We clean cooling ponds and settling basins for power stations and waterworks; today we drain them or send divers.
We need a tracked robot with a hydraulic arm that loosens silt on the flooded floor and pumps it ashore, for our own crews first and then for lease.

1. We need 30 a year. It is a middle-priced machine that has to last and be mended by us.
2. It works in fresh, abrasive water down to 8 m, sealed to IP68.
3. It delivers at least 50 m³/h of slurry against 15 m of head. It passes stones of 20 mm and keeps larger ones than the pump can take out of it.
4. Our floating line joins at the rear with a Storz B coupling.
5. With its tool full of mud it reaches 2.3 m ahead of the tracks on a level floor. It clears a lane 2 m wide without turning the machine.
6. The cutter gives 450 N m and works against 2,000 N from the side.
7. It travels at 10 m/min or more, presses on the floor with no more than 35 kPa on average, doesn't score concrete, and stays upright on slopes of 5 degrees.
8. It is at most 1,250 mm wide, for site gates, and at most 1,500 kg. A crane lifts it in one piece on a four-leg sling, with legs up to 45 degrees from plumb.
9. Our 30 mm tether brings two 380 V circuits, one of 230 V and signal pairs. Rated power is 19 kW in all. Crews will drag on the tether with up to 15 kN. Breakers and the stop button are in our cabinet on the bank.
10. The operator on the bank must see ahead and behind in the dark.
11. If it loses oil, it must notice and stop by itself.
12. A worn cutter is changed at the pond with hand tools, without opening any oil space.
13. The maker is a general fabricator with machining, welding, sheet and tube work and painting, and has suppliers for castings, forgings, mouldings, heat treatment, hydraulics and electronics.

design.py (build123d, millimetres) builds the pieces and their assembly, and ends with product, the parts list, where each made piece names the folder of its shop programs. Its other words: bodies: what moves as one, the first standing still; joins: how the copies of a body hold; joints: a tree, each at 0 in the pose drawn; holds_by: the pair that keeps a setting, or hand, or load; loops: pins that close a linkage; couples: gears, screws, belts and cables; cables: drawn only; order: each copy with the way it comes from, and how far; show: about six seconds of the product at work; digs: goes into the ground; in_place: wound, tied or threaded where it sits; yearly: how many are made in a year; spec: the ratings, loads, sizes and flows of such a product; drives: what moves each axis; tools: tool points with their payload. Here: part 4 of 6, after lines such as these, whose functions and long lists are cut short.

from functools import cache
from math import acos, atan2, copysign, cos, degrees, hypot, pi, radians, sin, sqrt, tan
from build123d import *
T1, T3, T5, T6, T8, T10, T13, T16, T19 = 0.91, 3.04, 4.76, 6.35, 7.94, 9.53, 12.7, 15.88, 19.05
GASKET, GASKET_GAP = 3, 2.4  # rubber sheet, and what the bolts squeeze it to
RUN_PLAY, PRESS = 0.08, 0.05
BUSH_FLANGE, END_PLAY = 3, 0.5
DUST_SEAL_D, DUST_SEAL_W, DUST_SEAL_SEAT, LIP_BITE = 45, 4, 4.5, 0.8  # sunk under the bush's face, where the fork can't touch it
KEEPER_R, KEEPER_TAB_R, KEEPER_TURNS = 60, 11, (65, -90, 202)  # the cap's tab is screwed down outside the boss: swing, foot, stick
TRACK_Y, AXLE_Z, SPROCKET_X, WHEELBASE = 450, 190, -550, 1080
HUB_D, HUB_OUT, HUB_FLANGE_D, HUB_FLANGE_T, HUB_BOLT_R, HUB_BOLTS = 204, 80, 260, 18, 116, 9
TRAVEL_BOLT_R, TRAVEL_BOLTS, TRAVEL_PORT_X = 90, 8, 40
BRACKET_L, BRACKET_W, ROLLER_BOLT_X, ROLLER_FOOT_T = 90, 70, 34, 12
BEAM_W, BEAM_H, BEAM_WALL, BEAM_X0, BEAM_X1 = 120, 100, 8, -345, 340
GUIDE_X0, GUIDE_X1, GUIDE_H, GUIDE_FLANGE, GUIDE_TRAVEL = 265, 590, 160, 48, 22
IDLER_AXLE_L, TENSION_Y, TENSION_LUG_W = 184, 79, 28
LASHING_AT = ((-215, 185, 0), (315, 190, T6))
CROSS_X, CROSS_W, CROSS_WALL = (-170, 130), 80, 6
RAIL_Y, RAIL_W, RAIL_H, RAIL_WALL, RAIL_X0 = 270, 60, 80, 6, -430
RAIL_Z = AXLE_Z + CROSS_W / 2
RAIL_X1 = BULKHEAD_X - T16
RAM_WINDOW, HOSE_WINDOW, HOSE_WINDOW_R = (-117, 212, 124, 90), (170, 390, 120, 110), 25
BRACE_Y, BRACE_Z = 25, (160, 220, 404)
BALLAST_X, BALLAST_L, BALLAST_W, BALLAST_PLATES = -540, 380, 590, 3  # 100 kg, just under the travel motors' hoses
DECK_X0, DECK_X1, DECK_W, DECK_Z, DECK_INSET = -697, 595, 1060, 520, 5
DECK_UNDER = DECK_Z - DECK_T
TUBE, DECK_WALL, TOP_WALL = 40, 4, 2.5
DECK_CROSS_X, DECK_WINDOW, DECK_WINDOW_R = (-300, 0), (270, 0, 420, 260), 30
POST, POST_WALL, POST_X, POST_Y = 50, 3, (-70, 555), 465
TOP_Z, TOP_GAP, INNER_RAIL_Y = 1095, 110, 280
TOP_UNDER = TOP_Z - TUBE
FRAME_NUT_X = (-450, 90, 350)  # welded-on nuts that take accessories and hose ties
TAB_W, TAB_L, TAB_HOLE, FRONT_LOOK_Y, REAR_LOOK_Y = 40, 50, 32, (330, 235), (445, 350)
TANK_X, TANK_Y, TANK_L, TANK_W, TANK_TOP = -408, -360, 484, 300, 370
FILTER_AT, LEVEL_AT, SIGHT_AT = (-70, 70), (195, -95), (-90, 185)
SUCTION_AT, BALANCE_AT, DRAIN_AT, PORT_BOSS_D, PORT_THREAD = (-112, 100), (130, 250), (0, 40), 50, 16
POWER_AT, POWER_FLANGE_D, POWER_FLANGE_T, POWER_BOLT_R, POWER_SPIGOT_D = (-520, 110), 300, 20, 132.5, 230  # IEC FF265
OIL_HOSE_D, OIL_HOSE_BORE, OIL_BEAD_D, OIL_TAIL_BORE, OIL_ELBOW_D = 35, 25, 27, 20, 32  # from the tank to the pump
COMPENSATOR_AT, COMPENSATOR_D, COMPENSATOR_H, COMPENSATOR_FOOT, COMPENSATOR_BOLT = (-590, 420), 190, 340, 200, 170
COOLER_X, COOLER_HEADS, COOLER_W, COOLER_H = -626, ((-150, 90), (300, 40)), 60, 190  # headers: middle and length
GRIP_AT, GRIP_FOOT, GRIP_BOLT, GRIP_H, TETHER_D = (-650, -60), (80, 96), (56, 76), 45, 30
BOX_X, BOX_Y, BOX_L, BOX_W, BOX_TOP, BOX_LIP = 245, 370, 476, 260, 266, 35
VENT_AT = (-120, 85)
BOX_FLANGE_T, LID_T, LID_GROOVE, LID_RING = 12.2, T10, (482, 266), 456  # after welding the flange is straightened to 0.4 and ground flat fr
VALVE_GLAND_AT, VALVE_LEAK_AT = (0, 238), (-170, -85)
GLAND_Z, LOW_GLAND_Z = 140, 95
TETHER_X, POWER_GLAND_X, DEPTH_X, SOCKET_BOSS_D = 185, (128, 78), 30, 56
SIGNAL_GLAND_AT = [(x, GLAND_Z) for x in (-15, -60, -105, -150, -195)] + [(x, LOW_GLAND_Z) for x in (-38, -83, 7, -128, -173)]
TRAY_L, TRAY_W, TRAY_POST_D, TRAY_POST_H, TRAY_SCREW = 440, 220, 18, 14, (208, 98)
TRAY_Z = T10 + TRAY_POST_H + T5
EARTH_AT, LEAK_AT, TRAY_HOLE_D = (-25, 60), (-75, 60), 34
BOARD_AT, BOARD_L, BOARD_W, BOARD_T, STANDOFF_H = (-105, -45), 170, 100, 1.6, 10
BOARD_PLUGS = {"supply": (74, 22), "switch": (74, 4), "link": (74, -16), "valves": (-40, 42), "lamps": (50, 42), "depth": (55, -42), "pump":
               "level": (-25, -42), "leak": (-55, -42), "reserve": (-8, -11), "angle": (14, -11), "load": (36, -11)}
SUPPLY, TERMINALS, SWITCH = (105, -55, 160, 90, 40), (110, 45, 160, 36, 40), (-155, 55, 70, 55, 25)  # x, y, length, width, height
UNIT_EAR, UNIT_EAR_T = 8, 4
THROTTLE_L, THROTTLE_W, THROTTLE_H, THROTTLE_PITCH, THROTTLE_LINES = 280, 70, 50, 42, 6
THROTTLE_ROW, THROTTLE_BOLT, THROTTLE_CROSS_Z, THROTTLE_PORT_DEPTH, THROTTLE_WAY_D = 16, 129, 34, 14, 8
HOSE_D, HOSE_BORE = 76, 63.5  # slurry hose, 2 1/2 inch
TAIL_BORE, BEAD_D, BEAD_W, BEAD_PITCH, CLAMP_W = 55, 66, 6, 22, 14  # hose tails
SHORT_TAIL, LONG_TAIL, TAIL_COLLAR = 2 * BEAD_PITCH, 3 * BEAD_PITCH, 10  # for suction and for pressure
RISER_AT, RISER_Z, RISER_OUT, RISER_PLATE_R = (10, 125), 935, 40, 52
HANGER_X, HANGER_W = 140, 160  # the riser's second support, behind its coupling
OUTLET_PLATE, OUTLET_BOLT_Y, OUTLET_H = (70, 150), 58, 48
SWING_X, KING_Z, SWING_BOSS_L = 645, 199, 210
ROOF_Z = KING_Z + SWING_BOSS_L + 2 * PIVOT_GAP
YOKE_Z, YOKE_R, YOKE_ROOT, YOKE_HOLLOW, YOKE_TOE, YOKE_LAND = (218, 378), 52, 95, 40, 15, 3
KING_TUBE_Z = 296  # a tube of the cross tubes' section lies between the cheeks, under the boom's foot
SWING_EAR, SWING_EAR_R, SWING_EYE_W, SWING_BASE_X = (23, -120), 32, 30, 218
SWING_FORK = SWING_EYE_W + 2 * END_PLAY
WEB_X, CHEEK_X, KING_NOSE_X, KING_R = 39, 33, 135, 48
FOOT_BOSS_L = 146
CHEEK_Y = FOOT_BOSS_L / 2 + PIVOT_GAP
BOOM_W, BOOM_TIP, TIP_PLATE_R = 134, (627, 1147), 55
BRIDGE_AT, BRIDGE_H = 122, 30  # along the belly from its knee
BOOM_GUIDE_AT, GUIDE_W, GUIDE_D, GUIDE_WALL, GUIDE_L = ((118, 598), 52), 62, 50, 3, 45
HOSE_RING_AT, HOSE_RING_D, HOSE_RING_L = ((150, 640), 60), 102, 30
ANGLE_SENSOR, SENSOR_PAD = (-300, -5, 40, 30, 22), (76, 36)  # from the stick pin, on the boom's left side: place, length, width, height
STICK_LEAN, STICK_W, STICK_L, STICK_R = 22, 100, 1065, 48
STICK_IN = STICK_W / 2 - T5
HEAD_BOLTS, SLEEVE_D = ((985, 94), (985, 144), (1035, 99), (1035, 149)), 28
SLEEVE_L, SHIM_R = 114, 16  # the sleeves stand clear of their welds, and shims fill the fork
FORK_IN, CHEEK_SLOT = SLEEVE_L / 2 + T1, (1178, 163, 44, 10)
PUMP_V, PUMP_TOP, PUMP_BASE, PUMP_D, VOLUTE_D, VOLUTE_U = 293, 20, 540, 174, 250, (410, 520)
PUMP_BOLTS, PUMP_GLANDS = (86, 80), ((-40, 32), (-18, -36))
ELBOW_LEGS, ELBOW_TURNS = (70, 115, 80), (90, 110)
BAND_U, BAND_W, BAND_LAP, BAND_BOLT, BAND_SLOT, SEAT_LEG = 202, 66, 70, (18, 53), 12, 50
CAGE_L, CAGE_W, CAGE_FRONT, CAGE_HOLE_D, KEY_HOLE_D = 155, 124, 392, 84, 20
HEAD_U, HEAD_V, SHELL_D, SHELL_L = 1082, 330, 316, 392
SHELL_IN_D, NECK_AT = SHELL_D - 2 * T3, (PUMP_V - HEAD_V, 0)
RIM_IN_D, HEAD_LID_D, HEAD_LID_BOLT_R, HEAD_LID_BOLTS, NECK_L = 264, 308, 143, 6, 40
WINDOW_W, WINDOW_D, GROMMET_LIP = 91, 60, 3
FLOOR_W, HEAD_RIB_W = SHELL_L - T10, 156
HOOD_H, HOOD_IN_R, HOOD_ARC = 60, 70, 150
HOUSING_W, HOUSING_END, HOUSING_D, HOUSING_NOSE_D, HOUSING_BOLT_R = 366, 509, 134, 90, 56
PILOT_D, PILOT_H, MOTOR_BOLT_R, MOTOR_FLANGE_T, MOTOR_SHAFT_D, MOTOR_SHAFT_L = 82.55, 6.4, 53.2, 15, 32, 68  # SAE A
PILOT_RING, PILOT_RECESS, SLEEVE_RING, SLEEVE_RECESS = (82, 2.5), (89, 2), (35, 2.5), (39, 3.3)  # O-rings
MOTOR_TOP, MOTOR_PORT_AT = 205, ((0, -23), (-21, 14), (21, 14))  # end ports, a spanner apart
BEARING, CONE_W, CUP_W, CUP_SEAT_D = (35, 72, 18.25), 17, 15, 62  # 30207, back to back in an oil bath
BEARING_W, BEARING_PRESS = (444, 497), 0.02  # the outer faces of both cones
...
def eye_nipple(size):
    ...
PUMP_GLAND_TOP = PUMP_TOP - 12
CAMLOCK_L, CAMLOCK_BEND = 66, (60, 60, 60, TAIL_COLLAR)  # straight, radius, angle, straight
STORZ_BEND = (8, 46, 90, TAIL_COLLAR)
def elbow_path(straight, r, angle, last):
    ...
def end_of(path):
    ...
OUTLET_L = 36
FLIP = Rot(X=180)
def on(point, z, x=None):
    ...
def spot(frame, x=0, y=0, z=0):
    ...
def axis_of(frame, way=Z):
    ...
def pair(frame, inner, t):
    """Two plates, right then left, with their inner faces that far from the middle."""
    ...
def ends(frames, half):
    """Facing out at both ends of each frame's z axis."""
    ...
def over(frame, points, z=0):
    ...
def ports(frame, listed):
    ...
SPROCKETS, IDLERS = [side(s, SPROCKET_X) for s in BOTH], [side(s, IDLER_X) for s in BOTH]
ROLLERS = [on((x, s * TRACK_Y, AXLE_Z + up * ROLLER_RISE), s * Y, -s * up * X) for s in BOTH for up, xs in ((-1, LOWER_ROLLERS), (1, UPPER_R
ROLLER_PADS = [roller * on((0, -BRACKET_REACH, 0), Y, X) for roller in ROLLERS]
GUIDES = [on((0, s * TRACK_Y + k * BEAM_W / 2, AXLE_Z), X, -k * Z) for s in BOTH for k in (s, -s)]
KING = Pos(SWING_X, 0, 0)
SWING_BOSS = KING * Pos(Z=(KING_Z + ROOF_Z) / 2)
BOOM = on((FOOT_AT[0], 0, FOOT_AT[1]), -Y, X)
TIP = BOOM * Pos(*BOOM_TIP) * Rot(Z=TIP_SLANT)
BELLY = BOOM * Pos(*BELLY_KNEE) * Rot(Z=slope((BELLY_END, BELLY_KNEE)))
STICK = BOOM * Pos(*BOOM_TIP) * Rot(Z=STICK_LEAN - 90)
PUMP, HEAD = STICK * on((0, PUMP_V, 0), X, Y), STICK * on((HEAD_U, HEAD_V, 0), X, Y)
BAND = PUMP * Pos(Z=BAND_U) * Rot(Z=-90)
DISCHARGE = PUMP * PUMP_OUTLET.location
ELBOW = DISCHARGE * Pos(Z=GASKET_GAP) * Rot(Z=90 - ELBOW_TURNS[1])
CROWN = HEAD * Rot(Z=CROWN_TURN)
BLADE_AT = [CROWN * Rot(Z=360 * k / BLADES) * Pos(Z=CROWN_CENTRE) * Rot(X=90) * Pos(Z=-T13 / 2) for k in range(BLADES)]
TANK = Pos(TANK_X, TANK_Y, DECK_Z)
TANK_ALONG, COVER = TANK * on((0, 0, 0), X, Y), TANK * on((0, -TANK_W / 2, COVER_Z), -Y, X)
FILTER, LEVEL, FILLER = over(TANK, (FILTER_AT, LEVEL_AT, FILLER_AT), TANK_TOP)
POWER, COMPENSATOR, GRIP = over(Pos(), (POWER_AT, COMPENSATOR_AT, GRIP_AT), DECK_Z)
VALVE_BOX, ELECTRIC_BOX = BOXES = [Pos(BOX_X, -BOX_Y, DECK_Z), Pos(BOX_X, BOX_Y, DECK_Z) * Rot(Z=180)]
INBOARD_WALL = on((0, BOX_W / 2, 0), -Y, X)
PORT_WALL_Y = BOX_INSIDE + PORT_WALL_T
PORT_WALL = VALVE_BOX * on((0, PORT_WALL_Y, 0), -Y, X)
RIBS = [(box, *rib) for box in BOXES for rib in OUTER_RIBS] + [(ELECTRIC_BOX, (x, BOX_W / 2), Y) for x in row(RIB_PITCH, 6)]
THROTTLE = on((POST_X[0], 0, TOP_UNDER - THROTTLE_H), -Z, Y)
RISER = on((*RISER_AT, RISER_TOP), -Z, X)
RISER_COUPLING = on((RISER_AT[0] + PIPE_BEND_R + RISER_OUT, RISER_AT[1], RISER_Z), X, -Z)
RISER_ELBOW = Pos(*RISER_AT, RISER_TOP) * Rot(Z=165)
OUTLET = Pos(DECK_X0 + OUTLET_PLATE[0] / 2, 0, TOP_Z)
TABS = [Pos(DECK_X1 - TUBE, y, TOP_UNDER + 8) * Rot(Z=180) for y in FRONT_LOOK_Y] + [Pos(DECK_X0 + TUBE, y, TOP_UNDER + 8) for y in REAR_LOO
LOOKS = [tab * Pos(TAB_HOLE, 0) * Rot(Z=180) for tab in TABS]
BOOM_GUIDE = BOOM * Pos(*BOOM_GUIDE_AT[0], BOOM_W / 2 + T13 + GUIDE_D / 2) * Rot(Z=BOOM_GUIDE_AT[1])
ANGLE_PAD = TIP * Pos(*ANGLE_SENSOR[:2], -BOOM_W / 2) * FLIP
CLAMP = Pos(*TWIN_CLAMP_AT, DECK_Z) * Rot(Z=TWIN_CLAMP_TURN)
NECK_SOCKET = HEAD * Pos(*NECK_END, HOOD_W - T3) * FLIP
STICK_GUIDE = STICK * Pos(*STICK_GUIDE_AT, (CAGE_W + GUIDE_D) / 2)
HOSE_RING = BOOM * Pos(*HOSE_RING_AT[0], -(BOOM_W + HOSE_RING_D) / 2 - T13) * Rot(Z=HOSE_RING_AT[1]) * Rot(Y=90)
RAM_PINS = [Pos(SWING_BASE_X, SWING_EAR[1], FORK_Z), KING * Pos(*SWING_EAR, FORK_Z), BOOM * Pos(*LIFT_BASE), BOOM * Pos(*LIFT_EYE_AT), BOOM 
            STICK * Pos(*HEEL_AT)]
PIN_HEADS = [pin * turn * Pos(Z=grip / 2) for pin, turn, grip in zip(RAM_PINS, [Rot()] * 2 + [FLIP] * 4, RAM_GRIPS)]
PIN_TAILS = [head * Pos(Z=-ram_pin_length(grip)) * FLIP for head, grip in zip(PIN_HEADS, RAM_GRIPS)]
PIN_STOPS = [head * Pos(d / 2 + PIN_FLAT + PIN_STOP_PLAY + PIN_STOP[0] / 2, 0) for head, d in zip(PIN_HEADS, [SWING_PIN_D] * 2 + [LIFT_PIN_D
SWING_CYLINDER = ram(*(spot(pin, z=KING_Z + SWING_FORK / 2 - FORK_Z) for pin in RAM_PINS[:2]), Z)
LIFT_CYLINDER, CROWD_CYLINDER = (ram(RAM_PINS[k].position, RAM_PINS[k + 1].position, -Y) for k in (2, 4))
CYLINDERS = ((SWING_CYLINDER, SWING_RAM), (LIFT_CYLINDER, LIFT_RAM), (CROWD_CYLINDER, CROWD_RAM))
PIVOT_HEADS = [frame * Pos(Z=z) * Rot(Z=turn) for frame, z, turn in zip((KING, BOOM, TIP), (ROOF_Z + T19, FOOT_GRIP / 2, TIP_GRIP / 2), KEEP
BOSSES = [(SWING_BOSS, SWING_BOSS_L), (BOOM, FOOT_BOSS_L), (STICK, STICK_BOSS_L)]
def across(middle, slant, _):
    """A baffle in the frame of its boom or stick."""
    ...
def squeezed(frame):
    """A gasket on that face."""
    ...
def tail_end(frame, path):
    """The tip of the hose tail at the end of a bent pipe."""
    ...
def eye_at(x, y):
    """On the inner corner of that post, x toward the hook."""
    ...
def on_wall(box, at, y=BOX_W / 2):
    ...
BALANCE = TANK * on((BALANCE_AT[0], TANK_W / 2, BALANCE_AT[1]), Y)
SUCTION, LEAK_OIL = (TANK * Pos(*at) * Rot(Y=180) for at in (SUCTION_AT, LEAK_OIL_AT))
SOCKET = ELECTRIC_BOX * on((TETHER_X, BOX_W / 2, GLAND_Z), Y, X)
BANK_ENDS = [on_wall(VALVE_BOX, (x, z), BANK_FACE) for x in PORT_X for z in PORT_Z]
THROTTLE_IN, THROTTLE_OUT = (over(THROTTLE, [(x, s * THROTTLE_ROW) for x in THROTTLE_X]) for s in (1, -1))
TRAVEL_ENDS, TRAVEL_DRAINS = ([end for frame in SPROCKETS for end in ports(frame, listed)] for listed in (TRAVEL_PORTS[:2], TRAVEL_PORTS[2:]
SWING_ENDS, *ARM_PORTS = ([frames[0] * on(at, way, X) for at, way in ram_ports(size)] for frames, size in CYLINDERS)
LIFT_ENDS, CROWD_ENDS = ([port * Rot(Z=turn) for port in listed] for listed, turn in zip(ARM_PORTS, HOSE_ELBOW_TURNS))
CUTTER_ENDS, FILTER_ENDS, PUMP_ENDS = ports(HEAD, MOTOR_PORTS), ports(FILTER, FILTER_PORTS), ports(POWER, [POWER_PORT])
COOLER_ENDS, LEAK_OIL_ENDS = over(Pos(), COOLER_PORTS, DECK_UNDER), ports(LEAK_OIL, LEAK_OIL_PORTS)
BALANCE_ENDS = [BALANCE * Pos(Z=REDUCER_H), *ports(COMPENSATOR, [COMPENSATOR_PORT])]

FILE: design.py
SIGNAL_GLANDS = [on_wall(ELECTRIC_BOX, at) for at in SIGNAL_GLAND_AT[:3]] + [on_wall(VALVE_BOX, VALVE_GLAND_AT, PORT_WALL_Y)]
LEAD_GLANDS = [on_wall(ELECTRIC_BOX, at) for at in SIGNAL_GLAND_AT[3:]]
POWER_GLANDS = [on_wall(ELECTRIC_BOX, (x, GLAND_Z)) for x in POWER_GLAND_X]

DECK_TUBE_Z, TOP_TUBE_Z, SIDE_Y = DECK_UNDER - TUBE / 2, TOP_Z - TUBE / 2, (DECK_W - TUBE) / 2
REAR_X, FRONT_X = DECK_X0 + TUBE / 2, DECK_X1 - TUBE / 2
TANK_END_X = TANK_L / 2 - 8
SIGHT, DRAIN = TANK_ALONG * Pos(*SIGHT_AT, TANK_END_X), TANK_ALONG * Pos(*DRAIN_AT, -TANK_END_X) * FLIP
EARTH = ELECTRIC_BOX * Pos(*EARTH_AT, T10 + TRAY_POST_H)
BEARINGS = [HEAD * Pos(Z=BEARING_W[0]), HEAD * Pos(Z=BEARING_W[1]) * FLIP]
FACE_SEALS = [HEAD * Pos(Z=SEAL_W) * turn for turn in (FLIP, Rot())]

# The tails that the slurry hoses and the oil pump's suction hose are pushed on, each facing its hose
COUPLING = HEAD * FLIP * Pos(*NECK_AT, NECK_L)
PUMP_TAIL, HEAD_TAIL = PUMP * Pos(Z=PUMP_BASE + SHORT_TAIL), COUPLING * Pos(Z=CAMLOCK_L + SHORT_TAIL)
ELBOW_TAIL = tail_end(ELBOW, bent_pipe(ELBOW_LEGS, ELBOW_TURNS))
RISER_TAILS = tail_end(RISER_COUPLING, elbow_path(*CAMLOCK_BEND)), tail_end(RISER_ELBOW, elbow_path(*STORZ_BEND))
OUTLET_END = OUTLET * on((OUTLET_L + LONG_TAIL, 0, T10 + OUTLET_H), X, Z)
SUCTION_TAILS, DELIVERY_TAILS, OUTLET_TAILS = [PUMP_TAIL, HEAD_TAIL], [ELBOW_TAIL, RISER_TAILS[0]], [RISER_TAILS[1], OUTLET_END]
OIL_TAILS = [SUCTION * ELBOW_OIL_TAIL * Pos(Z=SHORT_TAIL), POWER * PUMP_OIL_TAIL * Pos(Z=SHORT_TAIL)]

AT = {
    "Cross tube": [Pos(x, 0, AXLE_Z) * Rot(Z=90) for x in CROSS_X],
    "Track beam": [Pos((BEAM_X0 + BEAM_X1) / 2, s * TRACK_Y, AXLE_Z) for s in BOTH],
    "Beam cap": [on((x, s * TRACK_Y, AXLE_Z), k * X, k * Y) for s in BOTH for k, x in zip(BOTH, (BEAM_X0, BEAM_X1))],
    "Motor plate": [frame * Pos(Z=TRAVEL_FACE - T19) for frame in SPROCKETS],
    "Roller bracket": ROLLER_PADS,
    "Idler guide": [guide * Pos(Z=(GUIDE_X0 + GUIDE_X1) / 2) for guide in GUIDES],
    "Tension lug": [guide * Pos(0, T6, GUIDE_X1 - T10) for guide in GUIDES],
    "Lashing ring": [on((x, s * (TRACK_Y + BEAM_W / 2 + out), z), s * Y, -s * X) for s in BOTH for x, z, out in LASHING_AT],
    "Rail": [Pos((RAIL_X0 + RAIL_X1) / 2, s * RAIL_Y, RAIL_Z + RAIL_H / 2) for s in BOTH],
    "Rail cap": [on((RAIL_X0, s * RAIL_Y, RAIL_Z + RAIL_H / 2), -X, -Y) for s in BOTH],
    "Ballast boss": [Pos(BALLAST_X + x, y, BALLAST_Z) * FLIP for x, y in BALLAST_BOLTS],
    "Ballast plate": [Pos(BALLAST_X, 0, BALLAST_Z - (k + 1) * T19) for k in range(BALLAST_PLATES)],
    "Ballast bolt": [Pos(BALLAST_X + x, y, BALLAST_Z - BALLAST_PLATES * T19) * FLIP for x, y in BALLAST_BOLTS],
    "Leg": [on((x, y, RAIL_Z + RAIL_H + LEG_L / 2), X, Z) for x, y in LEGS],
    "Leg pad": over(Pos(), LEGS, DECK_UNDER - T13),
    "Lower ram lug": [Pos(SWING_BASE_X, SWING_EAR[1], KING_Z - T19)],
    "Upper ram lug": [Pos(SWING_BASE_X, SWING_EAR[1], KING_Z + SWING_FORK)],
    "Lug stop": PIN_STOPS[:1],
    "Bulkhead": [on((RAIL_X1, 0, 0), X, Y)],
    "Bulkhead brace": pair(on((0, 0, 0), -Y, X), BRACE_Y, T10),
    "Bulkhead trim": [on((RAIL_X1, s * HOSE_WINDOW[0], HOSE_WINDOW[1]), X, Y) for s in BOTH],
    "Swing yoke": [KING * Pos(Z=z) for z in YOKE_Z],
    "Swing boss": [SWING_BOSS * Pos(Z=-SWING_BOSS_L / 2)],
    "Roller body": ROLLERS,
    "Roller wheel": ROLLERS,
    "Roller bolt": [at for pad in ROLLER_PADS for at in over(pad, ROLLER_BOLTS, T16 + ROLLER_FOOT_T)],
    "Travel motor": SPROCKETS,
    "Travel hub": SPROCKETS,
    "Travel motor bolt": [at for frame in SPROCKETS for at in over(frame * FLIP, circle_of(TRAVEL_BOLT_R, TRAVEL_BOLTS), T19 - TRAVEL_FACE)],
    "Sprocket": [frame * Pos(Z=-T19 / 2) for frame in SPROCKETS],
    "Sprocket screw": [at for frame in SPROCKETS for at in over(frame, circle_of(HUB_BOLT_R, HUB_BOLTS), T19 / 2)],
    "Idler": IDLERS,
    "Idler hub": IDLERS,
    "Idler axle": IDLERS,
    "Tension screw": [guide * Pos(0, TENSION_Y - BEAM_W / 2, GUIDE_X1) for guide in GUIDES],
    "Tension nut": [guide * Pos(0, TENSION_Y - BEAM_W / 2, GUIDE_X1 - T10) * FLIP for guide in GUIDES],
    "Track": SPROCKETS,
    "Pivot bush": [at for frame, length in BOSSES for at in ends([frame], length / 2)],
    "Pivot seal": [at for frame, length in BOSSES for at in ends([frame], length / 2 + BUSH_FLANGE - DUST_SEAL_SEAT)],

    "Deck": [Pos(Z=DECK_UNDER)],
    "Deck side": [Pos(DECK_X, s * SIDE_Y, DECK_TUBE_Z) * Rot(Z=90 + 90 * s) for s in BOTH],
    "Deck end": [Pos(x, 0, DECK_TUBE_Z) * Rot(Z=90 * s) for s, x in zip(BOTH, (REAR_X, FRONT_X))],

    "Deck bearer": [Pos(x, 0, DECK_TUBE_Z) * Rot(Z=90) for x in DECK_CROSS_X],
    "Deck trim": [Pos(*DECK_WINDOW[:2], DECK_UNDER)],
    "Twin clamp": [CLAMP],
    "Clamp bolt": [CLAMP * Pos(Z=TWIN_CLAMP[2])],
    "Deck screw": over(Pos(), DECK_SCREWS, DECK_Z),
    "Oil cooler": [Pos(Z=DECK_UNDER)],
    "Cooler screw": over(Pos(), COOLER_SCREWS, DECK_Z),
    "Power unit": [POWER],
    "Power unit washer": over(Pos(), POWER_BOLTS, DECK_Z + POWER_FLANGE_T),
    "Power unit bolt": over(Pos(), POWER_BOLTS, DECK_Z + POWER_FLANGE_T + WASHER[12][1]),
    "Tank floor": [TANK],
    "Tank shell": [TANK_ALONG],
    "Tank wall": [TANK * on((0, TANK_W / 2, 0), -Y, X)],
    "Tank back": [TANK_ALONG * Pos(Z=-TANK_END_X)],
    "Tank front": [TANK_ALONG * Pos(Z=TANK_END_X - T6)],
    "Port boss": [port * Pos(Z=-T6 - T10) for port in (FILTER, LEVEL, FILLER, BALANCE, SIGHT, DRAIN)] + [port * Pos(Z=-2 * T10) for port in (SUCTION, LEAK_OIL)],
    "Cover ring": [COVER],
    "Cover gasket": [squeezed(COVER * Pos(Z=T10))],
    "Tank cover": [COVER * Pos(Z=T10 + GASKET_GAP)],
    "Cover bolt": over(COVER, COVER_HOLES, T10 + GASKET_GAP + T5),
    "Return filter": [FILTER],
    "Level switch": [LEVEL],
    "Filler cap": [FILLER],
    "Sight glass": [SIGHT],
    "Drain plug": [DRAIN],
    "Port reducer": [BALANCE],
    "Compensator": [COMPENSATOR],
    "Reserve sensor": [COMPENSATOR * Pos(Z=COMPENSATOR_H)],
    "Suction elbow": [SUCTION],
    "Oil hose end": [tip * FLIP for tip in OIL_TAILS],
    "Oil hose clamp": [tip * Pos(Z=1 - BEAD_PITCH) for tip in OIL_TAILS],
    "Leak oil manifold": [LEAK_OIL],
    "Tether grip": [GRIP],
    "Hold-down bolt": over(Pos(), HOLD_DOWNS, DECK_Z + T10),
    "Box floor": BOXES,
    "Box wall": [box * Pos(Z=T10 + WALL_H / 2) for box in BOXES],
    "Port wall": [PORT_WALL],
    "Gland wall": [ELECTRIC_BOX * INBOARD_WALL],
    "Socket boss": [SOCKET * Pos(Z=-T6 - T10)],
    "Box flange": [box * Pos(Z=BOX_TOP) for box in BOXES],
    "Box rib": [box * on((*at, BOX_TOP), out.cross(Z), out) * Pos(Z=-T5 / 2) for box, at, out in RIBS],
    "Lid seal": [box * Pos(Z=BOX_TOP + BOX_FLANGE_T) * FLIP for box in BOXES],
    "Box lid": [box * Pos(Z=BOX_TOP + BOX_FLANGE_T) for box in BOXES],
    "Lid bolt": [at for box in BOXES for at in over(box, LID_BOLTS, BOX_TOP + BOX_FLANGE_T + LID_T)],
    "Vent valve": [box * Pos(*VENT_AT, BOX_TOP + BOX_FLANGE_T + LID_T) for box in BOXES],
    "Bank seal": [VALVE_BOX * BANK_SEAT],
    "Valve bank": [VALVE_BOX],
    "Bank screw": [on_wall(VALVE_BOX, at, PORT_WALL_Y) for at in BANK_SCREWS],
    "Tray post": over(ELECTRIC_BOX, [*TRAY_SCREWS, EARTH_AT], T10),
    "Earth lug": [EARTH],
    "Earth screw": [EARTH * Pos(Z=LUG_T)],
    "Leak probe": [VALVE_BOX * Pos(*VALVE_LEAK_AT, T10), ELECTRIC_BOX * Pos(*LEAK_AT, T10)],
    "Tray": [ELECTRIC_BOX * Pos(Z=TRAY_Z - T5)],
    "Tray screw": over(ELECTRIC_BOX, TRAY_SCREWS, TRAY_Z),
    "Standoff": over(ELECTRIC_BOX, BOARD_SCREWS, TRAY_Z),
    "Control board": over(ELECTRIC_BOX, [BOARD_AT], TRAY_Z + STANDOFF_H),
    "Board screw": over(ELECTRIC_BOX, BOARD_SCREWS, TRAY_Z + STANDOFF_H + BOARD_T),
    "Power supply": over(ELECTRIC_BOX, [SUPPLY[:2]], TRAY_Z),
    "Terminal strip": over(ELECTRIC_BOX, [TERMINALS[:2]], TRAY_Z),
    "Network switch": over(ELECTRIC_BOX, [SWITCH[:2]], TRAY_Z),
    "Unit screw": over(ELECTRIC_BOX, UNIT_SCREWS, TRAY_Z + UNIT_EAR_T),
    "Signal gland": SIGNAL_GLANDS,
    "Lead gland": LEAD_GLANDS,
    "Power gland": POWER_GLANDS,
    "Tether socket": [SOCKET],
    "Tether plug": [SOCKET],
    "Locking sleeve": [SOCKET],
    "Depth sensor": [on_wall(ELECTRIC_BOX, (DEPTH_X, GLAND_Z))],
    "Hose end": BANK_ENDS + THROTTLE_IN + THROTTLE_OUT + TRAVEL_ENDS + SWING_ENDS + CUTTER_ENDS + FILTER_ENDS + PUMP_ENDS
    + TRAVEL_DRAINS + LEAK_OIL_ENDS + COOLER_ENDS + BALANCE_ENDS,

    "Top bearer": [Pos(POST_X[0], 0, TOP_TUBE_Z) * Rot(Z=90)],
    "Crush tube": [Pos(POST_X[0], s * THROTTLE_BOLT, TOP_UNDER) for s in BOTH],
    "Top side": [Pos(DECK_X, s * SIDE_Y, TOP_TUBE_Z) * Rot(Z=90 + 90 * s) for s in BOTH],
    "Top end": [Pos(REAR_X, 0, TOP_TUBE_Z) * Rot(Z=-90)],
    "Top stub": [on((FRONT_X, s * (SIDE_Y - STUB_L / 2), TOP_TUBE_Z), -s * Z, -s * Y) for s in BOTH],
    "Rear stringer": [Pos((REAR_X + POST_X[0]) / 2, s * INNER_RAIL_Y, TOP_TUBE_Z) for s in BOTH],
    "Front stringer": [Pos((FRONT_X + POST_X[0]) / 2, s * INNER_RAIL_Y, TOP_TUBE_Z) for s in BOTH],
    "Riser bearer": [Pos(HANGER_X - TUBE / 2, 0, TOP_TUBE_Z) * Rot(Z=90)],
    "Frame nut": [on((x, -INNER_RAIL_Y - TUBE / 2, TOP_TUBE_Z), -Y, X) for x in FRAME_NUT_X],
    "Post cap": over(Pos(), POSTS, TOP_UNDER - T5),
    "Post": [on((x, y, DECK_Z + T10 + POST_L / 2), X, Z) for x, y in POSTS],
    "Post foot": over(Pos(), POSTS, DECK_Z),
    "Post gusset": [on((x + s * POST / 2, y, DECK_Z + T10), s * X, s * Y) for x, y in POSTS for s in BOTH],
    "Lifting eye": [eye_at(x, y) for x, y in POSTS],
    "Post bolt": over(Pos(), POST_BOLTS, DECK_Z + T10),
    "Lamp tab": TABS,
    "Camera": LOOKS[::2],
    "Lamp": LOOKS[1::2],
    "Lamp bolt": [look * Pos(Z=T6) for look in LOOKS],
    "Riser plate": [Pos(*RISER_AT, TOP_TUBE_Z)],
    "Riser pipe": [RISER],
    "Riser hanger": [on((HANGER_X, RISER_AT[1], RISER_Z), X, Y)],
    "Riser coupling": [RISER_COUPLING],
    "Riser elbow": [RISER_ELBOW],
    "Outlet plate": [OUTLET],
    "Outlet coupling": [OUTLET * Pos(Z=T10)],
    "Outlet bolt": over(OUTLET, OUTLET_BOLTS, T10 + 6),
    "Throttle block": [THROTTLE],
    "Needle valve": [THROTTLE * on((x, -THROTTLE_W / 2, -THROTTLE_CROSS_Z), -Y) for x in THROTTLE_X],
    "Throttle bolt": over(THROTTLE, [(s * THROTTLE_BOLT, 0) for s in BOTH]),
    "Throttle nut": [Pos(POST_X[0], s * THROTTLE_BOLT, TOP_Z) for s in BOTH],

    "Kingpost floor": [KING * Pos(Z=KING_Z - T19)],
    "Kingpost web": [on((SWING_X + WEB_X, 0, (KING_Z + ROOF_Z) / 2), X, Y)],
    "Kingpost tube": [KING * Pos(WEB_X + T10 + CROSS_W / 2, 0, KING_TUBE_Z) * Rot(Z=90)],
    "Kingpost roof": [KING * Pos(Z=ROOF_Z)],
    "Kingpost cheek": pair(BOOM, CHEEK_Y, T16),
    "Swing ear": [KING * Pos(Z=KING_Z + SWING_FORK)],
    "Swing pin": PIVOT_HEADS[:1],
    "Foot pin": PIVOT_HEADS[1:2],
    "Stick pin": PIVOT_HEADS[2:],
    "Pin cap": PIVOT_HEADS,
    "Keeper screw": [head * Pos(KEEPER_R, 0, T10) for head in PIVOT_HEADS],
    "Grease nipple": [head * Pos(Z=-pivot_pin_length(grip)) * FLIP for head, grip in zip(PIVOT_HEADS, (SWING_GRIP, FOOT_GRIP, TIP_GRIP))]
    + [frame * on(*eye_nipple(size)) for frames, size in CYLINDERS for frame in frames],
    "Swing barrel": SWING_CYLINDER[:1],
    "Swing rod": SWING_CYLINDER[1:],
    "Lift barrel": LIFT_CYLINDER[:1],
    "Lift rod": LIFT_CYLINDER[1:],
    "Hose elbow": LIFT_ENDS + CROWD_ENDS,
    "Load sensor": ports(LIFT_CYLINDER[0], [LOAD_PORT]),
    "Crowd barrel": CROWD_CYLINDER[:1],
    "Crowd rod": CROWD_CYLINDER[1:],
    "Fork pin": PIN_HEADS[:2],
    "Kingpost pin": PIN_HEADS[2:3],
    "Ear pin": PIN_HEADS[3:4],
    "Heel pin": PIN_HEADS[4:],
    "Pin stop": PIN_STOPS[1:],
    "End washer": PIN_TAILS,
    "Pin bolt": [tail * Pos(Z=T5) for tail in PIN_TAILS],
    "Long spacer": ends(RAM_PINS[2:3], (LIFT_RAM[6] + END_PLAY) / 2) + ends(RAM_PINS[3:4], (LIFT_RAM[7] + END_PLAY) / 2),
    "Short spacer": ends(RAM_PINS[4:5], (CROWD_RAM[6] + END_PLAY) / 2) + ends(RAM_PINS[5:], (CROWD_RAM[7] + END_PLAY) / 2),

    "Boom side": pair(BOOM, BOOM_IN, T5),
    "Boom back": [BOOM],
    "Boom belly": [BOOM],
    **{name: [BOOM * across(*size)] for name, size in zip(("Foot baffle", "Knee baffle", "Tip baffle", "Fork baffle"), BOOM_BAFFLES)},
    "Foot boss": [BOOM * Pos(Z=-FOOT_BOSS_L / 2)],
    "Boom ear": pair(BOOM, BOOM_W / 2, T13),
    "Ear bridge": [BELLY * on((BRIDGE_AT, -BRIDGE_H / 2, 0), X, Y)],
    "Boom lug": pair(BOOM, LUG_IN, T13),
    "Tip plate": pair(TIP, BOOM_W / 2, T13),
    "Boom hose guide": [BOOM_GUIDE],
    "Hose clamp sleeve": [BOOM_GUIDE, STICK_GUIDE],
    "Hose ring": [HOSE_RING * Pos(Z=-HOSE_RING_L / 2)],
    "Ring grommet": [HOSE_RING],
    "Sensor pad": [ANGLE_PAD],
    "Angle sensor": [ANGLE_PAD * Pos(Z=T10)],
    "Sensor screw": over(ANGLE_PAD, SENSOR_SCREWS, T10 + UNIT_EAR_T),

    "Stick side": pair(STICK, STICK_IN, T5),
    "Stick back": [STICK * Pos(*along(STICK_TOP, STICK_L - STICK_BACK_L / 2)) * Rot(Z=slope(STICK_TOP)) * Rot(X=90)],
    "Stick belly": [STICK * Pos(*along(STICK_BELLY, STICK_L - STICK_BELLY_L / 2)) * Rot(Z=slope(STICK_BELLY)) * Rot(X=-90)],
    **{name: [STICK * across(*size)] for name, size in zip(("Heel baffle", "Nose baffle"), STICK_BAFFLES)},
    "Heel doubler": pair(STICK, STICK_W / 2, T6),
    "Nose doubler": pair(STICK, STICK_W / 2, T3),
    "Stick boss": [STICK * Pos(Z=-STICK_BOSS_L / 2)],
    "Bolt sleeve": over(STICK, HEAD_BOLTS, -SLEEVE_L / 2),
    "Seat foot": pair(STICK * Pos(BAND_U, 0), STICK_W / 2, T6),
    "Cage foot": pair(STICK * Pos(PUMP_BASE + CAGE_L / 2, 0), STICK_W / 2, T6),
    "Band seat": [BAND * Pos(0, -PUMP_D / 2)],
    "Pump cage": [STICK * Pos(PUMP_BASE, 0)],
    "Cage end": [PUMP * Pos(Z=PUMP_BASE + CAGE_L - T6)],
    "Cage front": [STICK * Pos(PUMP_BASE + CAGE_L / 2, CAGE_FRONT) * Rot(X=-90)],
    "Stick hose guide": [STICK_GUIDE],
    "Slurry pump": [PUMP],
    "Pump rotor": [PUMP],
    "Pump bolt": over(PUMP, corners(*PUMP_BOLTS), PUMP_BASE + T6),
    "Pump band": [BAND],
    "Band bolt": [BAND * on((x + T5 * x / abs(x), y - PUMP_D / 2, z), X * x) for x, y, z in SEAT_BOLTS],
    "Elbow gasket": [squeezed(DISCHARGE)],
    "Elbow flange": [DISCHARGE * Pos(Z=GASKET_GAP)],
    "Outlet elbow": [ELBOW],
    "Hose tail": [ELBOW_TAIL * Pos(Z=-LONG_TAIL)],
    "Elbow bolt": over(DISCHARGE, DISCHARGE_BOLTS, GASKET_GAP + T13),
    "Suction hose end": [tip * FLIP for tip in SUCTION_TAILS],
    "Delivery hose end": [tip * FLIP for tip in DELIVERY_TAILS],
    "Outlet hose end": [tip * FLIP for tip in OUTLET_TAILS],
    "Hose clamp": [tip * Pos(Z=1 - n * BEAD_PITCH) for tips, count in ((SUCTION_TAILS, 1), (DELIVERY_TAILS + OUTLET_TAILS, 2)) for tip in tips
                   for n in range(1, count + 1)],

    "Head shell": [HEAD],
    "Hose grommet": [HEAD],
    "Head rim": [HEAD],
    "Head rib": [HEAD * Pos(Z=HEAD_RIB_W)],
    "Head floor": [HEAD * Pos(Z=FLOOR_W)],
    "Inlet screen": [HEAD * Pos(Z=SHELL_L)],
    "Screen screw": over(HEAD, SCREEN_SCREWS, SHELL_L + T5),
    "Hood wall": [HEAD * Pos(Z=HOOD_W + HOOD_H / 2)],
    "Hood roof": [HEAD * Pos(Z=HOOD_W - T3)],
    "Neck socket": [NECK_SOCKET],
    "Neck seal": [NECK_SOCKET],
    "Seal guard": [HEAD * Pos(Z=SHELL_L)],
    "Head cheek": pair(STICK, FORK_IN, T8),
    "Head shim": pair(STICK, SLEEVE_L / 2, T1),
    "Head bolt": over(STICK, HEAD_BOLTS, FORK_IN + T8),
    "Head washer": [at * FLIP for at in over(STICK, HEAD_BOLTS, -FORK_IN - T8)],
    "Head nut": [at * FLIP for at in over(STICK, HEAD_BOLTS, -FORK_IN - T8 - WASHER[16][1])],
    "Head lid": [HEAD * FLIP],
    "Suction neck": [COUPLING * Rot(Y=180)],
    "Head coupling": [COUPLING],
    "Head lid bolt": over(HEAD * FLIP, HEAD_LID_HOLES, T3),
    "Bearing housing": [HEAD],
    "Housing screw": over(HEAD, HOUSING_BOLTS, SHELL_L),
    "Oil plug": [HEAD * OIL_PLUG_FACE.location],
    "Cutter motor": [HEAD],
    "Cutter motor shaft": [CROWN],
    "Cutter motor screw": over(HEAD * FLIP, MOTOR_BOLTS, MOTOR_FLANGE_T - HOUSING_W),
    "Cutter shaft": [CROWN],
    "Bearing cone": BEARINGS,
    "Bearing cup": BEARINGS,
    "Bearing spacer": [HEAD * Pos(Z=BEARING_W[0] + CONE_W)],
    "Pilot seal": [HEAD * Pos(Z=HOUSING_W + PILOT_RECESS[1] / 2)],
    "Face seal": FACE_SEALS,
    "Face seal ring": FACE_SEALS,
    "Seal spacer": [HEAD * Pos(Z=BEARING_W[1])],
    "Seal sleeve": [HEAD],
    "Shaft seal": [HEAD * Pos(Z=SEAL_W + SEAL_HALF + SLEEVE_RECESS[1] / 2)],
    "Spindle nut": [CROWN * Pos(Z=CROWN_HUB_W)],
    "Hub key": [CROWN * on(((HUB_SEAT_D - RUN_PLAY / 2) / 2 - KEY_DEPTH, 0, KEY_AT), X, Z)],
    "Crown hub": [CROWN * Pos(Z=CROWN_HUB_W)],
    "Crown blade": BLADE_AT,
    "Crown ring": [CROWN * Pos(Z=RING_W)],
    "Cutter tooth": [blade * Pos(Z=T13) * Rot(Z=angle) for blade in BLADE_AT for angle in TOOTH_ANGLES],
    "Hub washer": [CROWN * Pos(Z=CROWN_HUB_W + HUB_FLOOR)],
    "Wedge washer": [CROWN * Pos(Z=CROWN_HUB_W + HUB_FLOOR + T10)],
    "Hub bolt": [CROWN * Pos(Z=CROWN_HUB_W + HUB_FLOOR + T10 + WEDGE_WASHER[1])],
}


# Hoses and cables

OIL_D, RAM_HOSE_D = 17, 13
RUBBER, SOCKET_H = "black rubber", 8
CLEAR_HOSE, GREY_HOSE, PALE_HOSE = "#b4bce6 plastic", "#9aa09c rubber", "#ddd8cc rubber"


def run(d, *parts, finish=RUBBER):
    """A hose along straight legs with round corners; parts are a body's name, then the corners that it carries."""
    body, way = None, []
    for part in parts:
        if isinstance(part, str):
            body = part
        else:
            way += [(body, Vector(p)) for p in (part if isinstance(part, list) else [part])]
    legs = [b[1] - a[1] for a, b in zip(way, way[1:])]
    halves = [0, *(tan(radians(a.get_angle(b)) / 2) for a, b in zip(legs, legs[1:])), 0]
    room = [leg.length / max(a + b, 1e-6) for leg, a, b in zip(legs, halves, halves[1:])]
    through = [(*way[0], legs[0])]
    for k in range(1, len(legs)):
        reach = min(room[k - 1], room[k]) * halves[k]
        come, go = legs[k - 1].normalized(), legs[k].normalized()
        crown = [((go - come) * (reach / (2 + (come + go).length)), come + go)] if halves[k] > 1.05 else []
        for offset, leg in ((come * -reach, come), *crown, (go * reach, go)):
            at = way[k][1] + offset
            if (at - through[-1][1]).length > d and (at - way[-1][1]).length > d:
                through.append((way[k][0], at, leg))
    through.append((*way[-1], legs[-1]))
    return {"d": d, "finish": finish, "through": [[b, [round(v, 1) for v in at], [round(v, 3) for v in leg.normalized()]] for b, at, leg in through]}


def leave(frame, lead, tip=HOSE_END_L):
    """From a fitting's tip, straight on for lead."""
    return [spot(frame, z=tip), spot(frame, z=tip + lead)]


def enter(frame, lead, tip=HOSE_END_L):
    return leave(frame, lead, tip)[::-1]


def enter_elbow(frame, lead):
    return enter(frame * end_of(elbow_path(*HOSE_ELBOW)), lead, 0)


def in_frame(frame, *points):
    return [spot(frame, *p) for p in points]


def from_bank(k, y):
    """Out of the valve box as far as y."""
    return leave(BANK_ENDS[k], y - spot(BANK_ENDS[k], z=HOSE_END_L).Y)


def level(frame, z):
    """The point plumb under or over a fitting at that height."""
    return Vector(frame.position.X, frame.position.Y, z)


# Five lines run together from under the deck, up the boom and over to the stick: each lies (outward, sideways) off their middle
BUNDLE = [(-18, 11), (0, 11), (18, 11), (-8, -10), (8, -10)]
BUNDLE_LOW = [(480, -185, 405), (610, -195, 405), (670, -205, 290), (770, -140, 297), (835, -122, 475)]
BUNDLE_BOOM = [(838, -105, 850), *in_frame(BOOM_GUIDE, *((x, 0, 0) for x in (-76, -26, 12, 122)))]
BUNDLE_LOOP = [(1085, -112, 1040), (1240, -118, 850), (1470, -120, 835)]


def bundle(k):
    middle = [Vector(p) for p in BUNDLE_LOW + BUNDLE_BOOM + BUNDLE_LOOP]
    heading = [(b - a).normalized() for a, b in zip(middle, middle[1:])]
    outward = [(a + b).cross(Y) / (1 + a.dot(b)) for a, b in zip(heading[:1] + heading, heading + heading[-1:])]
    points = [p + n * BUNDLE[k][0] - Y * BUNDLE[k][1] for p, n in zip(middle, outward)]
    low, boom = len(BUNDLE_LOW), len(BUNDLE_LOW) + len(BUNDLE_BOOM)
    return [points[:low], "boom", points[low:boom], points[boom:]]


def to_cutter(k, over_pump, by_cheek):
    up, out = ((-17, -7), (0, 9), (17, -7))[k]
    end, (x, w) = CUTTER_ENDS[2 - k], ((10, 6), (-10, 6), (0, -11))[k]
    return [*bundle(k), spot(STICK, *over_pump[0]), "stick", in_frame(STICK, *over_pump[1:]), in_frame(STICK_GUIDE, *((x, up, out) for x in (-85, -GUIDE_L / 2, GUIDE_L / 2, 75))),
            in_frame(STICK, *by_cheek), in_frame(HEAD, (x, SHELL_D / 2 + 110 - 18 * k, WINDOW_W + w), (x, SHELL_D / 2 - 30, WINDOW_W + w)),
            enter(end, MOTOR_TOP - HOSE_END_L - WINDOW_W - w)]


CUTTER_WAYS = [to_cutter(0, [(560, -20, 118), (190, 150, 125), (400, 385, 175)], [(890, 170, 130), (1080, 170, 240)]),
               to_cutter(1, [(570, -5, 132), (270, 180, 145), (365, 480, 165)], [(950, 235, 150), (1100, 260, 235)]),
               to_cutter(2, [(580, 10, 128), (385, 125, 135), (450, 385, 195)], [(900, 305, 125), (1040, 285, 205)])]


def to_pump(k, corner):
    gland = PUMP * Pos(*PUMP_GLANDS[k], PUMP_GLAND_TOP) * FLIP
    return [*bundle(3 + k), spot(STICK, 560, -62 + 16 * k, 105), "stick", in_frame(STICK, (110, 78 + 16 * k, 88), corner), enter(gland, 62 + 14 * k, 0)]


def plug(name):
    """Down onto a socket of the control board."""
    x, y = BOARD_AT[0] + BOARD_PLUGS[name][0], BOARD_AT[1] + BOARD_PLUGS[name][1]
    return in_frame(ELECTRIC_BOX, (x, y, GLAND_Z), (x, y, TRAY_Z + STANDOFF_H + BOARD_T + SOCKET_H))


def terminal(unit, along_it, height=GLAND_Z):
    return in_frame(ELECTRIC_BOX, (unit[0] + along_it, unit[1], height), (unit[0] + along_it, unit[1], TRAY_Z + unit[4]))


def out_of(gland, lead, inside=50):
    """Through a gland from inside its box."""
    return [spot(gland, z=z) for z in (-inside, -GLAND_THREAD, GLAND_L, GLAND_L + lead)]


def coil(k):
    """The stick cylinder's hoses lie in a spare coil on the deck before they climb the boom's back."""
    r = 92 - 15 * k
    return [(598 + i * r, -150 + j * r, 540 + 7 * n) for n, (i, j) in enumerate([(-1, 1), (-1, -1), (1, -1), (1, 1)] * 2)][:7]


def to_lift(k):
    """From the twin clamp the lift cylinder's hoses stand out in a free loop, 690 long, which bends to no less than R90 over all of swing and boom."""
    clamped = in_frame(CLAMP, *((x, row(TWIN_PITCH, 2)[k], TWIN_CLAMP[2] / 2) for x in (-TWIN_CLAMP[0] / 2, TWIN_CLAMP[0] / 2, 90)))
    come = clamped[0] + axis_of(CLAMP, X) * ((THROTTLE_X[4 + k] - clamped[0].Y) / sin(radians(TWIN_CLAMP_TURN)))
    return [level(THROTTLE_OUT[4 + k], come.Z), come, clamped, LIFT_LOOP[k], "lift barrel", enter_elbow(LIFT_ENDS[k], 285)]


def to_look(k, gland, *way):
    return run(LEAD_D, "chassis", *gland, list(way), enter(LOOKS[k] * LOOK_AXIS * FLIP, 40, 0))


PUMP_SENSOR, LEVEL_LEAD, VALVE_LEAD, VALVE_GLAND = SIGNAL_GLANDS
FRONT_CAMERA, REAR_CAMERA, REAR_LAMP, FRONT_LAMP, RESERVE_LEAD, ANGLE_LEAD, LOAD_LEAD = LEAD_GLANDS

RESERVE_OUT = AT["Reserve sensor"][0] * on((RESERVE_SENSOR_D / 2, 0, RESERVE_SENSOR_H - 10), X)
ANGLE_OUT = AT["Angle sensor"][0] * on((0, ANGLE_SENSOR[3] / 2, 10), Y)
ANGLE_WAY = [(100, 190, -72), (150, 400, -72), (165, 465, -86), (188, 572, -86), (225, 650, -86), (290, 720, -86), (340, 765, -72), (425, 856, -72)]  # along the belly's left edge
DROP_Y = (-84, -42)
LIFT_LOOP = (600, -280, 530), (625, -265, 540)

HOSES = [
    # Tank to pump, pump to valve bank, valve bank to cooler, cooler to filter; tank to compensator
    run(OIL_HOSE_D, "chassis", [tip.position for tip in OIL_TAILS]),
    run(OIL_D, "chassis", from_bank(0, DROP_Y[0]), (95, DROP_Y[0], 420), enter(PUMP_ENDS[0], 200)),
    run(OIL_D, "chassis", from_bank(1, -135), (-400, -135, BANK_ENDS[1].position.Z), (-500, -129, 700), enter(COOLER_ENDS[0], 138)),
    run(OIL_D, "chassis", leave(COOLER_ENDS[1], 240), (COOLER_X, -130, FILTER_ENDS[0].position.Z), enter(FILTER_ENDS[0], 69)),
    run(OIL_D, "chassis", leave(BALANCE_ENDS[0], 220), enter(BALANCE_ENDS[1], 155)),
    # Travel motors, and their case drains straight to the tank
    *(run(RAM_HOSE_D, "chassis", from_bank(2 + k, DROP_Y[k % 2]), (BANK_ENDS[2 + k].position.X, DROP_Y[k % 2], 350 - 18 * k),
          level(TRAVEL_ENDS[k] * Pos(Z=150), 350 - 18 * k), enter(TRAVEL_ENDS[k], 95)) for k in range(4)),
    run(RAM_HOSE_D, "chassis", leave(TRAVEL_DRAINS[0], 150), (-480, -100, 385), enter(LEAK_OIL_ENDS[2], 77)),
    run(RAM_HOSE_D, "chassis", leave(TRAVEL_DRAINS[1], 190), (-400, 0, 262), enter(LEAK_OIL_ENDS[1], 120)),
    # Valve bank to throttle block
    *(run(RAM_HOSE_D, "chassis", from_bank(6 + k, THROTTLE_X[k]), level(THROTTLE_IN[k], 700), spot(THROTTLE_IN[k], z=HOSE_END_L)) for k in range(6)),
    # Throttle block to the swing, crowd and lift cylinders
    *(run(RAM_HOSE_D, "chassis", leave(THROTTLE_OUT[k], 408), (SWING_ENDS[k].position.X, THROTTLE_X[k], 542), "swing barrel", enter(SWING_ENDS[k], 90))
      for k in (0, 1)),
    *(run(RAM_HOSE_D, "chassis", leave(THROTTLE_OUT[2 + k], 408), (coil(k)[0][0], THROTTLE_X[2 + k], 542), coil(k)[1:], "boom", (728 - 16 * k, -84 - 14 * k, 600), (764, -84 - 14 * k, 880),
          "crowd barrel", enter_elbow(CROWD_ENDS[k], 65 + 15 * k)) for k in (0, 1)),
    *(run(RAM_HOSE_D, "chassis", spot(THROTTLE_OUT[4 + k], z=HOSE_END_L), *to_lift(k)) for k in (0, 1)),
    # Cutter motor: both working lines, and its drain straight to the tank
    *(run(OIL_D, "chassis", from_bank(12 + k, DROP_Y[k]), (395, DROP_Y[k], 400), *CUTTER_WAYS[k]) for k in (0, 1)),
    run(OIL_D, "chassis", leave(LEAK_OIL_ENDS[0], 160), (-90, -12, 445), (320, -12, 445), *CUTTER_WAYS[2]),
    # Slurry: head to pump, pump to riser, riser to outlet; each runs on from the hose ends that are clamped on its tails
    run(HOSE_D, "stick", PUMP_TAIL.position, HEAD_TAIL.position, finish=CLEAR_HOSE),
    # This one slides in its ring; the loop beside the stick pin is the half metre that the stretched arm takes up
    run(HOSE_D, "stick", leave(ELBOW_TAIL, 80, 0), (1540, 230, 1730), "boom", (905, 465, 1630), spot(HOSE_RING, z=95), spot(HOSE_RING, z=-65), (730, 200, 510),
        "chassis", enter(RISER_TAILS[0], 140, 0), finish=GREY_HOSE),
    run(HOSE_D, "chassis", leave(RISER_TAILS[1], 115, 0), enter(OUTLET_END, 110, 0), finish=PALE_HOSE),
]

WIRES = [
    # The tether, from its grip at the rear to its plug, with slack; the rest of it belongs to the cabinet
    run(TETHER_D, "chassis", in_frame(GRIP, (GRIP_FOOT[0] / 2 - GRIP_L, 0, GRIP_H), (300, 0, GRIP_H)), in_frame(SOCKET, (290, 0, PLUG_AXIS), (PLUG_L, 0, PLUG_AXIS))),
    # Tether socket to terminals; terminals to the 24 V supply and the board's link; supply to board; board to switch and depth sensor
    *(run(LEAD_D, "chassis", in_frame(ELECTRIC_BOX, (TETHER_X + x, BOX_W / 2 - 14, GLAND_Z), (TETHER_X + x, 80, GLAND_Z)), terminal(TERMINALS, 55 + 2 * x))
      for x in (-9, 0, 9)),
    run(LEAD_D, "chassis", terminal(TERMINALS, 0, 110)[::-1], terminal(SUPPLY, 60, 110)),
    run(LEAD_D, "chassis", terminal(SUPPLY, -60)[::-1], plug("supply")),
    run(LEAD_D, "chassis", terminal(TERMINALS, -55)[::-1], plug("link")),
    run(LEAD_D, "chassis", terminal(TERMINALS, -70, 170)[::-1], terminal(SWITCH, 28, 170)),
    run(5, "chassis", terminal(SWITCH, 14)[::-1], plug("switch")),
    run(5, "chassis", enter(AT["Depth sensor"][0], -40, -14)[::-1], plug("depth")),
    # Protective earth to its own post on the box; both leak probes, the valve box's through two cores of the valve lead
    run(5, "chassis", terminal(TERMINALS, -62, 95)[::-1], in_frame(EARTH, (LUG_AT, 0, 70), (LUG_AT, 0, LUG_H)), finish="#b8c21f plastic"),
    run(5, "chassis", plug("leak")[::-1], in_frame(ELECTRIC_BOX, (*LEAK_AT, GLAND_Z), (*LEAK_AT, T10 + PROBE_H))),
    run(5, "chassis", spot(VALVE_GLAND, z=-30), spot(VALVE_GLAND, z=-55), in_frame(VALVE_BOX, *((*VALVE_LEAK_AT, z) for z in (VALVE_GLAND_AT[1], VALVE_TOP, T10 + PROBE_H)))),
    # Motors
    run(CABLE_D, "chassis", terminal(TERMINALS, POWER_GLAND_X[0] - TERMINALS[0])[::-1], spot(POWER_GLANDS[0], z=GLAND_L + 62), (117, 150, 770),
        (-200, 150, 770), [spot(POWER * on(POWER_CABLE, X), z=z) for z in (160, 0, -GLAND_L)]),
    run(CABLE_D, "chassis", terminal(TERMINALS, POWER_GLAND_X[1] - TERMINALS[0])[::-1], spot(POWER_GLANDS[1], z=GLAND_L + 200), (365, 0, 660), (365, 0, 430),
        *to_pump(0, (-50, 175, 85))),
    run(CABLE_D, "chassis", plug("pump")[::-1], out_of(PUMP_SENSOR, 170), (300, 42, 500), (350, 0, 410), *to_pump(1, (-64, 200, 70))),
    # Oil level switch, valve solenoids, cameras and lamps
    run(CABLE_D, "chassis", plug("level")[::-1], out_of(LEVEL_LEAD, 42), (100, 170, 760), (100, 170, 980), (100, 170, 1030), (100, -320, 1030), (440, -320, 1030),
        (520, -345, 1140), (700, -380, 1125), (700, -550, 1020), (520, -575, 890), (230, -570, 850), (-60, -560, 880),
        (-150, -540, 985), enter(LEVEL, 70, 24)),
    run(CABLE_D, "chassis", plug("valves")[::-1], out_of(VALVE_LEAD, 110), (245, 20, VALVE_GLAND.position.Z), spot(VALVE_GLAND, z=GLAND_L), spot(VALVE_GLAND, z=-30)),
    *(run(5, "chassis", spot(VALVE_GLAND, z=-30), spot(VALVE_GLAND, z=-55), in_frame(VALVE_BOX, (x, 10, VALVE_GLAND_AT[1]), (x, 10, VALVE_TOP)))
      for x in PORT_X[1:]),
    to_look(0, (terminal(SWITCH, -5)[::-1], out_of(FRONT_CAMERA, 28, 40)), (400, 184, 900), (340, FRONT_LOOK_Y[0], 980)),
    to_look(2, (terminal(SWITCH, -25)[::-1], out_of(REAR_CAMERA, 28, 40)), (440, 184, 860), (300, 445, 860), (-20, 400, 900), (-300, 400, 971)),
    to_look(1, (plug("lamps")[::-1], out_of(FRONT_LAMP, 26)), (328, 186, 700), (370, 190, 960)),
    to_look(3, (plug("lamps")[::-1], out_of(REAR_LAMP, 42)), (30, 170, 585), (-190, 340, 640)),
    # The compensator's sensor; the arm's two sensors, whose leads hang in loops from the left window of the bulkhead
    run(LEAD_D, "chassis", plug("reserve")[::-1], out_of(RESERVE_LEAD, 26), (40, 186, 615), (-130, 300, 640), enter(RESERVE_OUT, 140, 0)),
    run(LEAD_D, "chassis", plug("angle")[::-1], out_of(ANGLE_LEAD, 92), (373, 120, 420), (470, 150, 420), (640, 150, 420), (660, 200, 270), (850, 190, 270),
        "boom", in_frame(BOOM, *ANGLE_WAY), enter(ANGLE_OUT, 30, 0), finish="#d9b51c plastic"),
    run(LEAD_D, "chassis", plug("load")[::-1], out_of(LOAD_LEAD, 92), (418, 120, 380), (490, 185, 380), (620, 185, 380), (650, 290, 210), (900, 290, 210),
        "lift barrel", enter(AT["Load sensor"][0], 120, LOAD_SENSOR_L)),
]

if __name__ == "__main__":
    assembly = Compound(children=[
        *[at * make_cross_tube() for at in AT["Cross tube"]],  # Cross tube
        *[at * make_track_beam() for at in AT["Track beam"]],  # Track beam
        *[at * make_beam_cap() for at in AT["Beam cap"]],  # Beam cap
        *[at * make_motor_plate() for at in AT["Motor plate"]],  # Motor plate
        *[at * make_roller_bracket() for at in AT["Roller bracket"]],  # Roller bracket
        *[at * make_idler_guide() for at in AT["Idler guide"]],  # Idler guide
        *[at * make_tension_lug() for at in AT["Tension lug"]],  # Tension lug
        *[at * make_lashing_ring() for at in AT["Lashing ring"]],  # Lashing ring
        *[at * make_rail() for at in AT["Rail"]],  # Rail
        *[at * make_rail_cap() for at in AT["Rail cap"]],  # Rail cap
        *[at * make_ballast_boss() for at in AT["Ballast boss"]],  # Ballast boss
        *[at * make_ballast_plate() for at in AT["Ballast plate"]],  # Ballast plate
        *[at * hex_bolt(16, 80) for at in AT["Ballast bolt"]],  # Ballast bolt
        *[at * make_leg() for at in AT["Leg"]],  # Leg
        *[at * make_leg_pad() for at in AT["Leg pad"]],  # Leg pad
        AT["Lower ram lug"][0] * make_lower_ram_lug(),  # Lower ram lug-1
        AT["Upper ram lug"][0] * make_upper_ram_lug(),  # Upper ram lug-1
        AT["Lug stop"][0] * make_pin_stop(),  # Lug stop-1
        AT["Bulkhead"][0] * make_bulkhead(),  # Bulkhead-1
        *[at * make_bulkhead_brace() for at in AT["Bulkhead brace"]],  # Bulkhead brace
        *[at * make_bulkhead_trim() for at in AT["Bulkhead trim"]],  # Bulkhead trim
        *[at * make_swing_yoke() for at in AT["Swing yoke"]],  # Swing yoke
        AT["Swing boss"][0] * make_swing_boss(),  # Swing boss-1
        *[at * make_roller_body() for at in AT["Roller body"]],  # Roller body
        *[at * make_roller_wheel() for at in AT["Roller wheel"]],  # Roller wheel
        *[at * hex_bolt(12, 25) for at in AT["Roller bolt"]],  # Roller bolt
        *[at * make_travel_motor() for at in AT["Travel motor"]],  # Travel motor
        *[at * make_travel_hub() for at in AT["Travel hub"]],  # Travel hub
        *[at * hex_bolt(12, 35) for at in AT["Travel motor bolt"]],  # Travel motor bolt
        *[at * make_sprocket() for at in AT["Sprocket"]],  # Sprocket
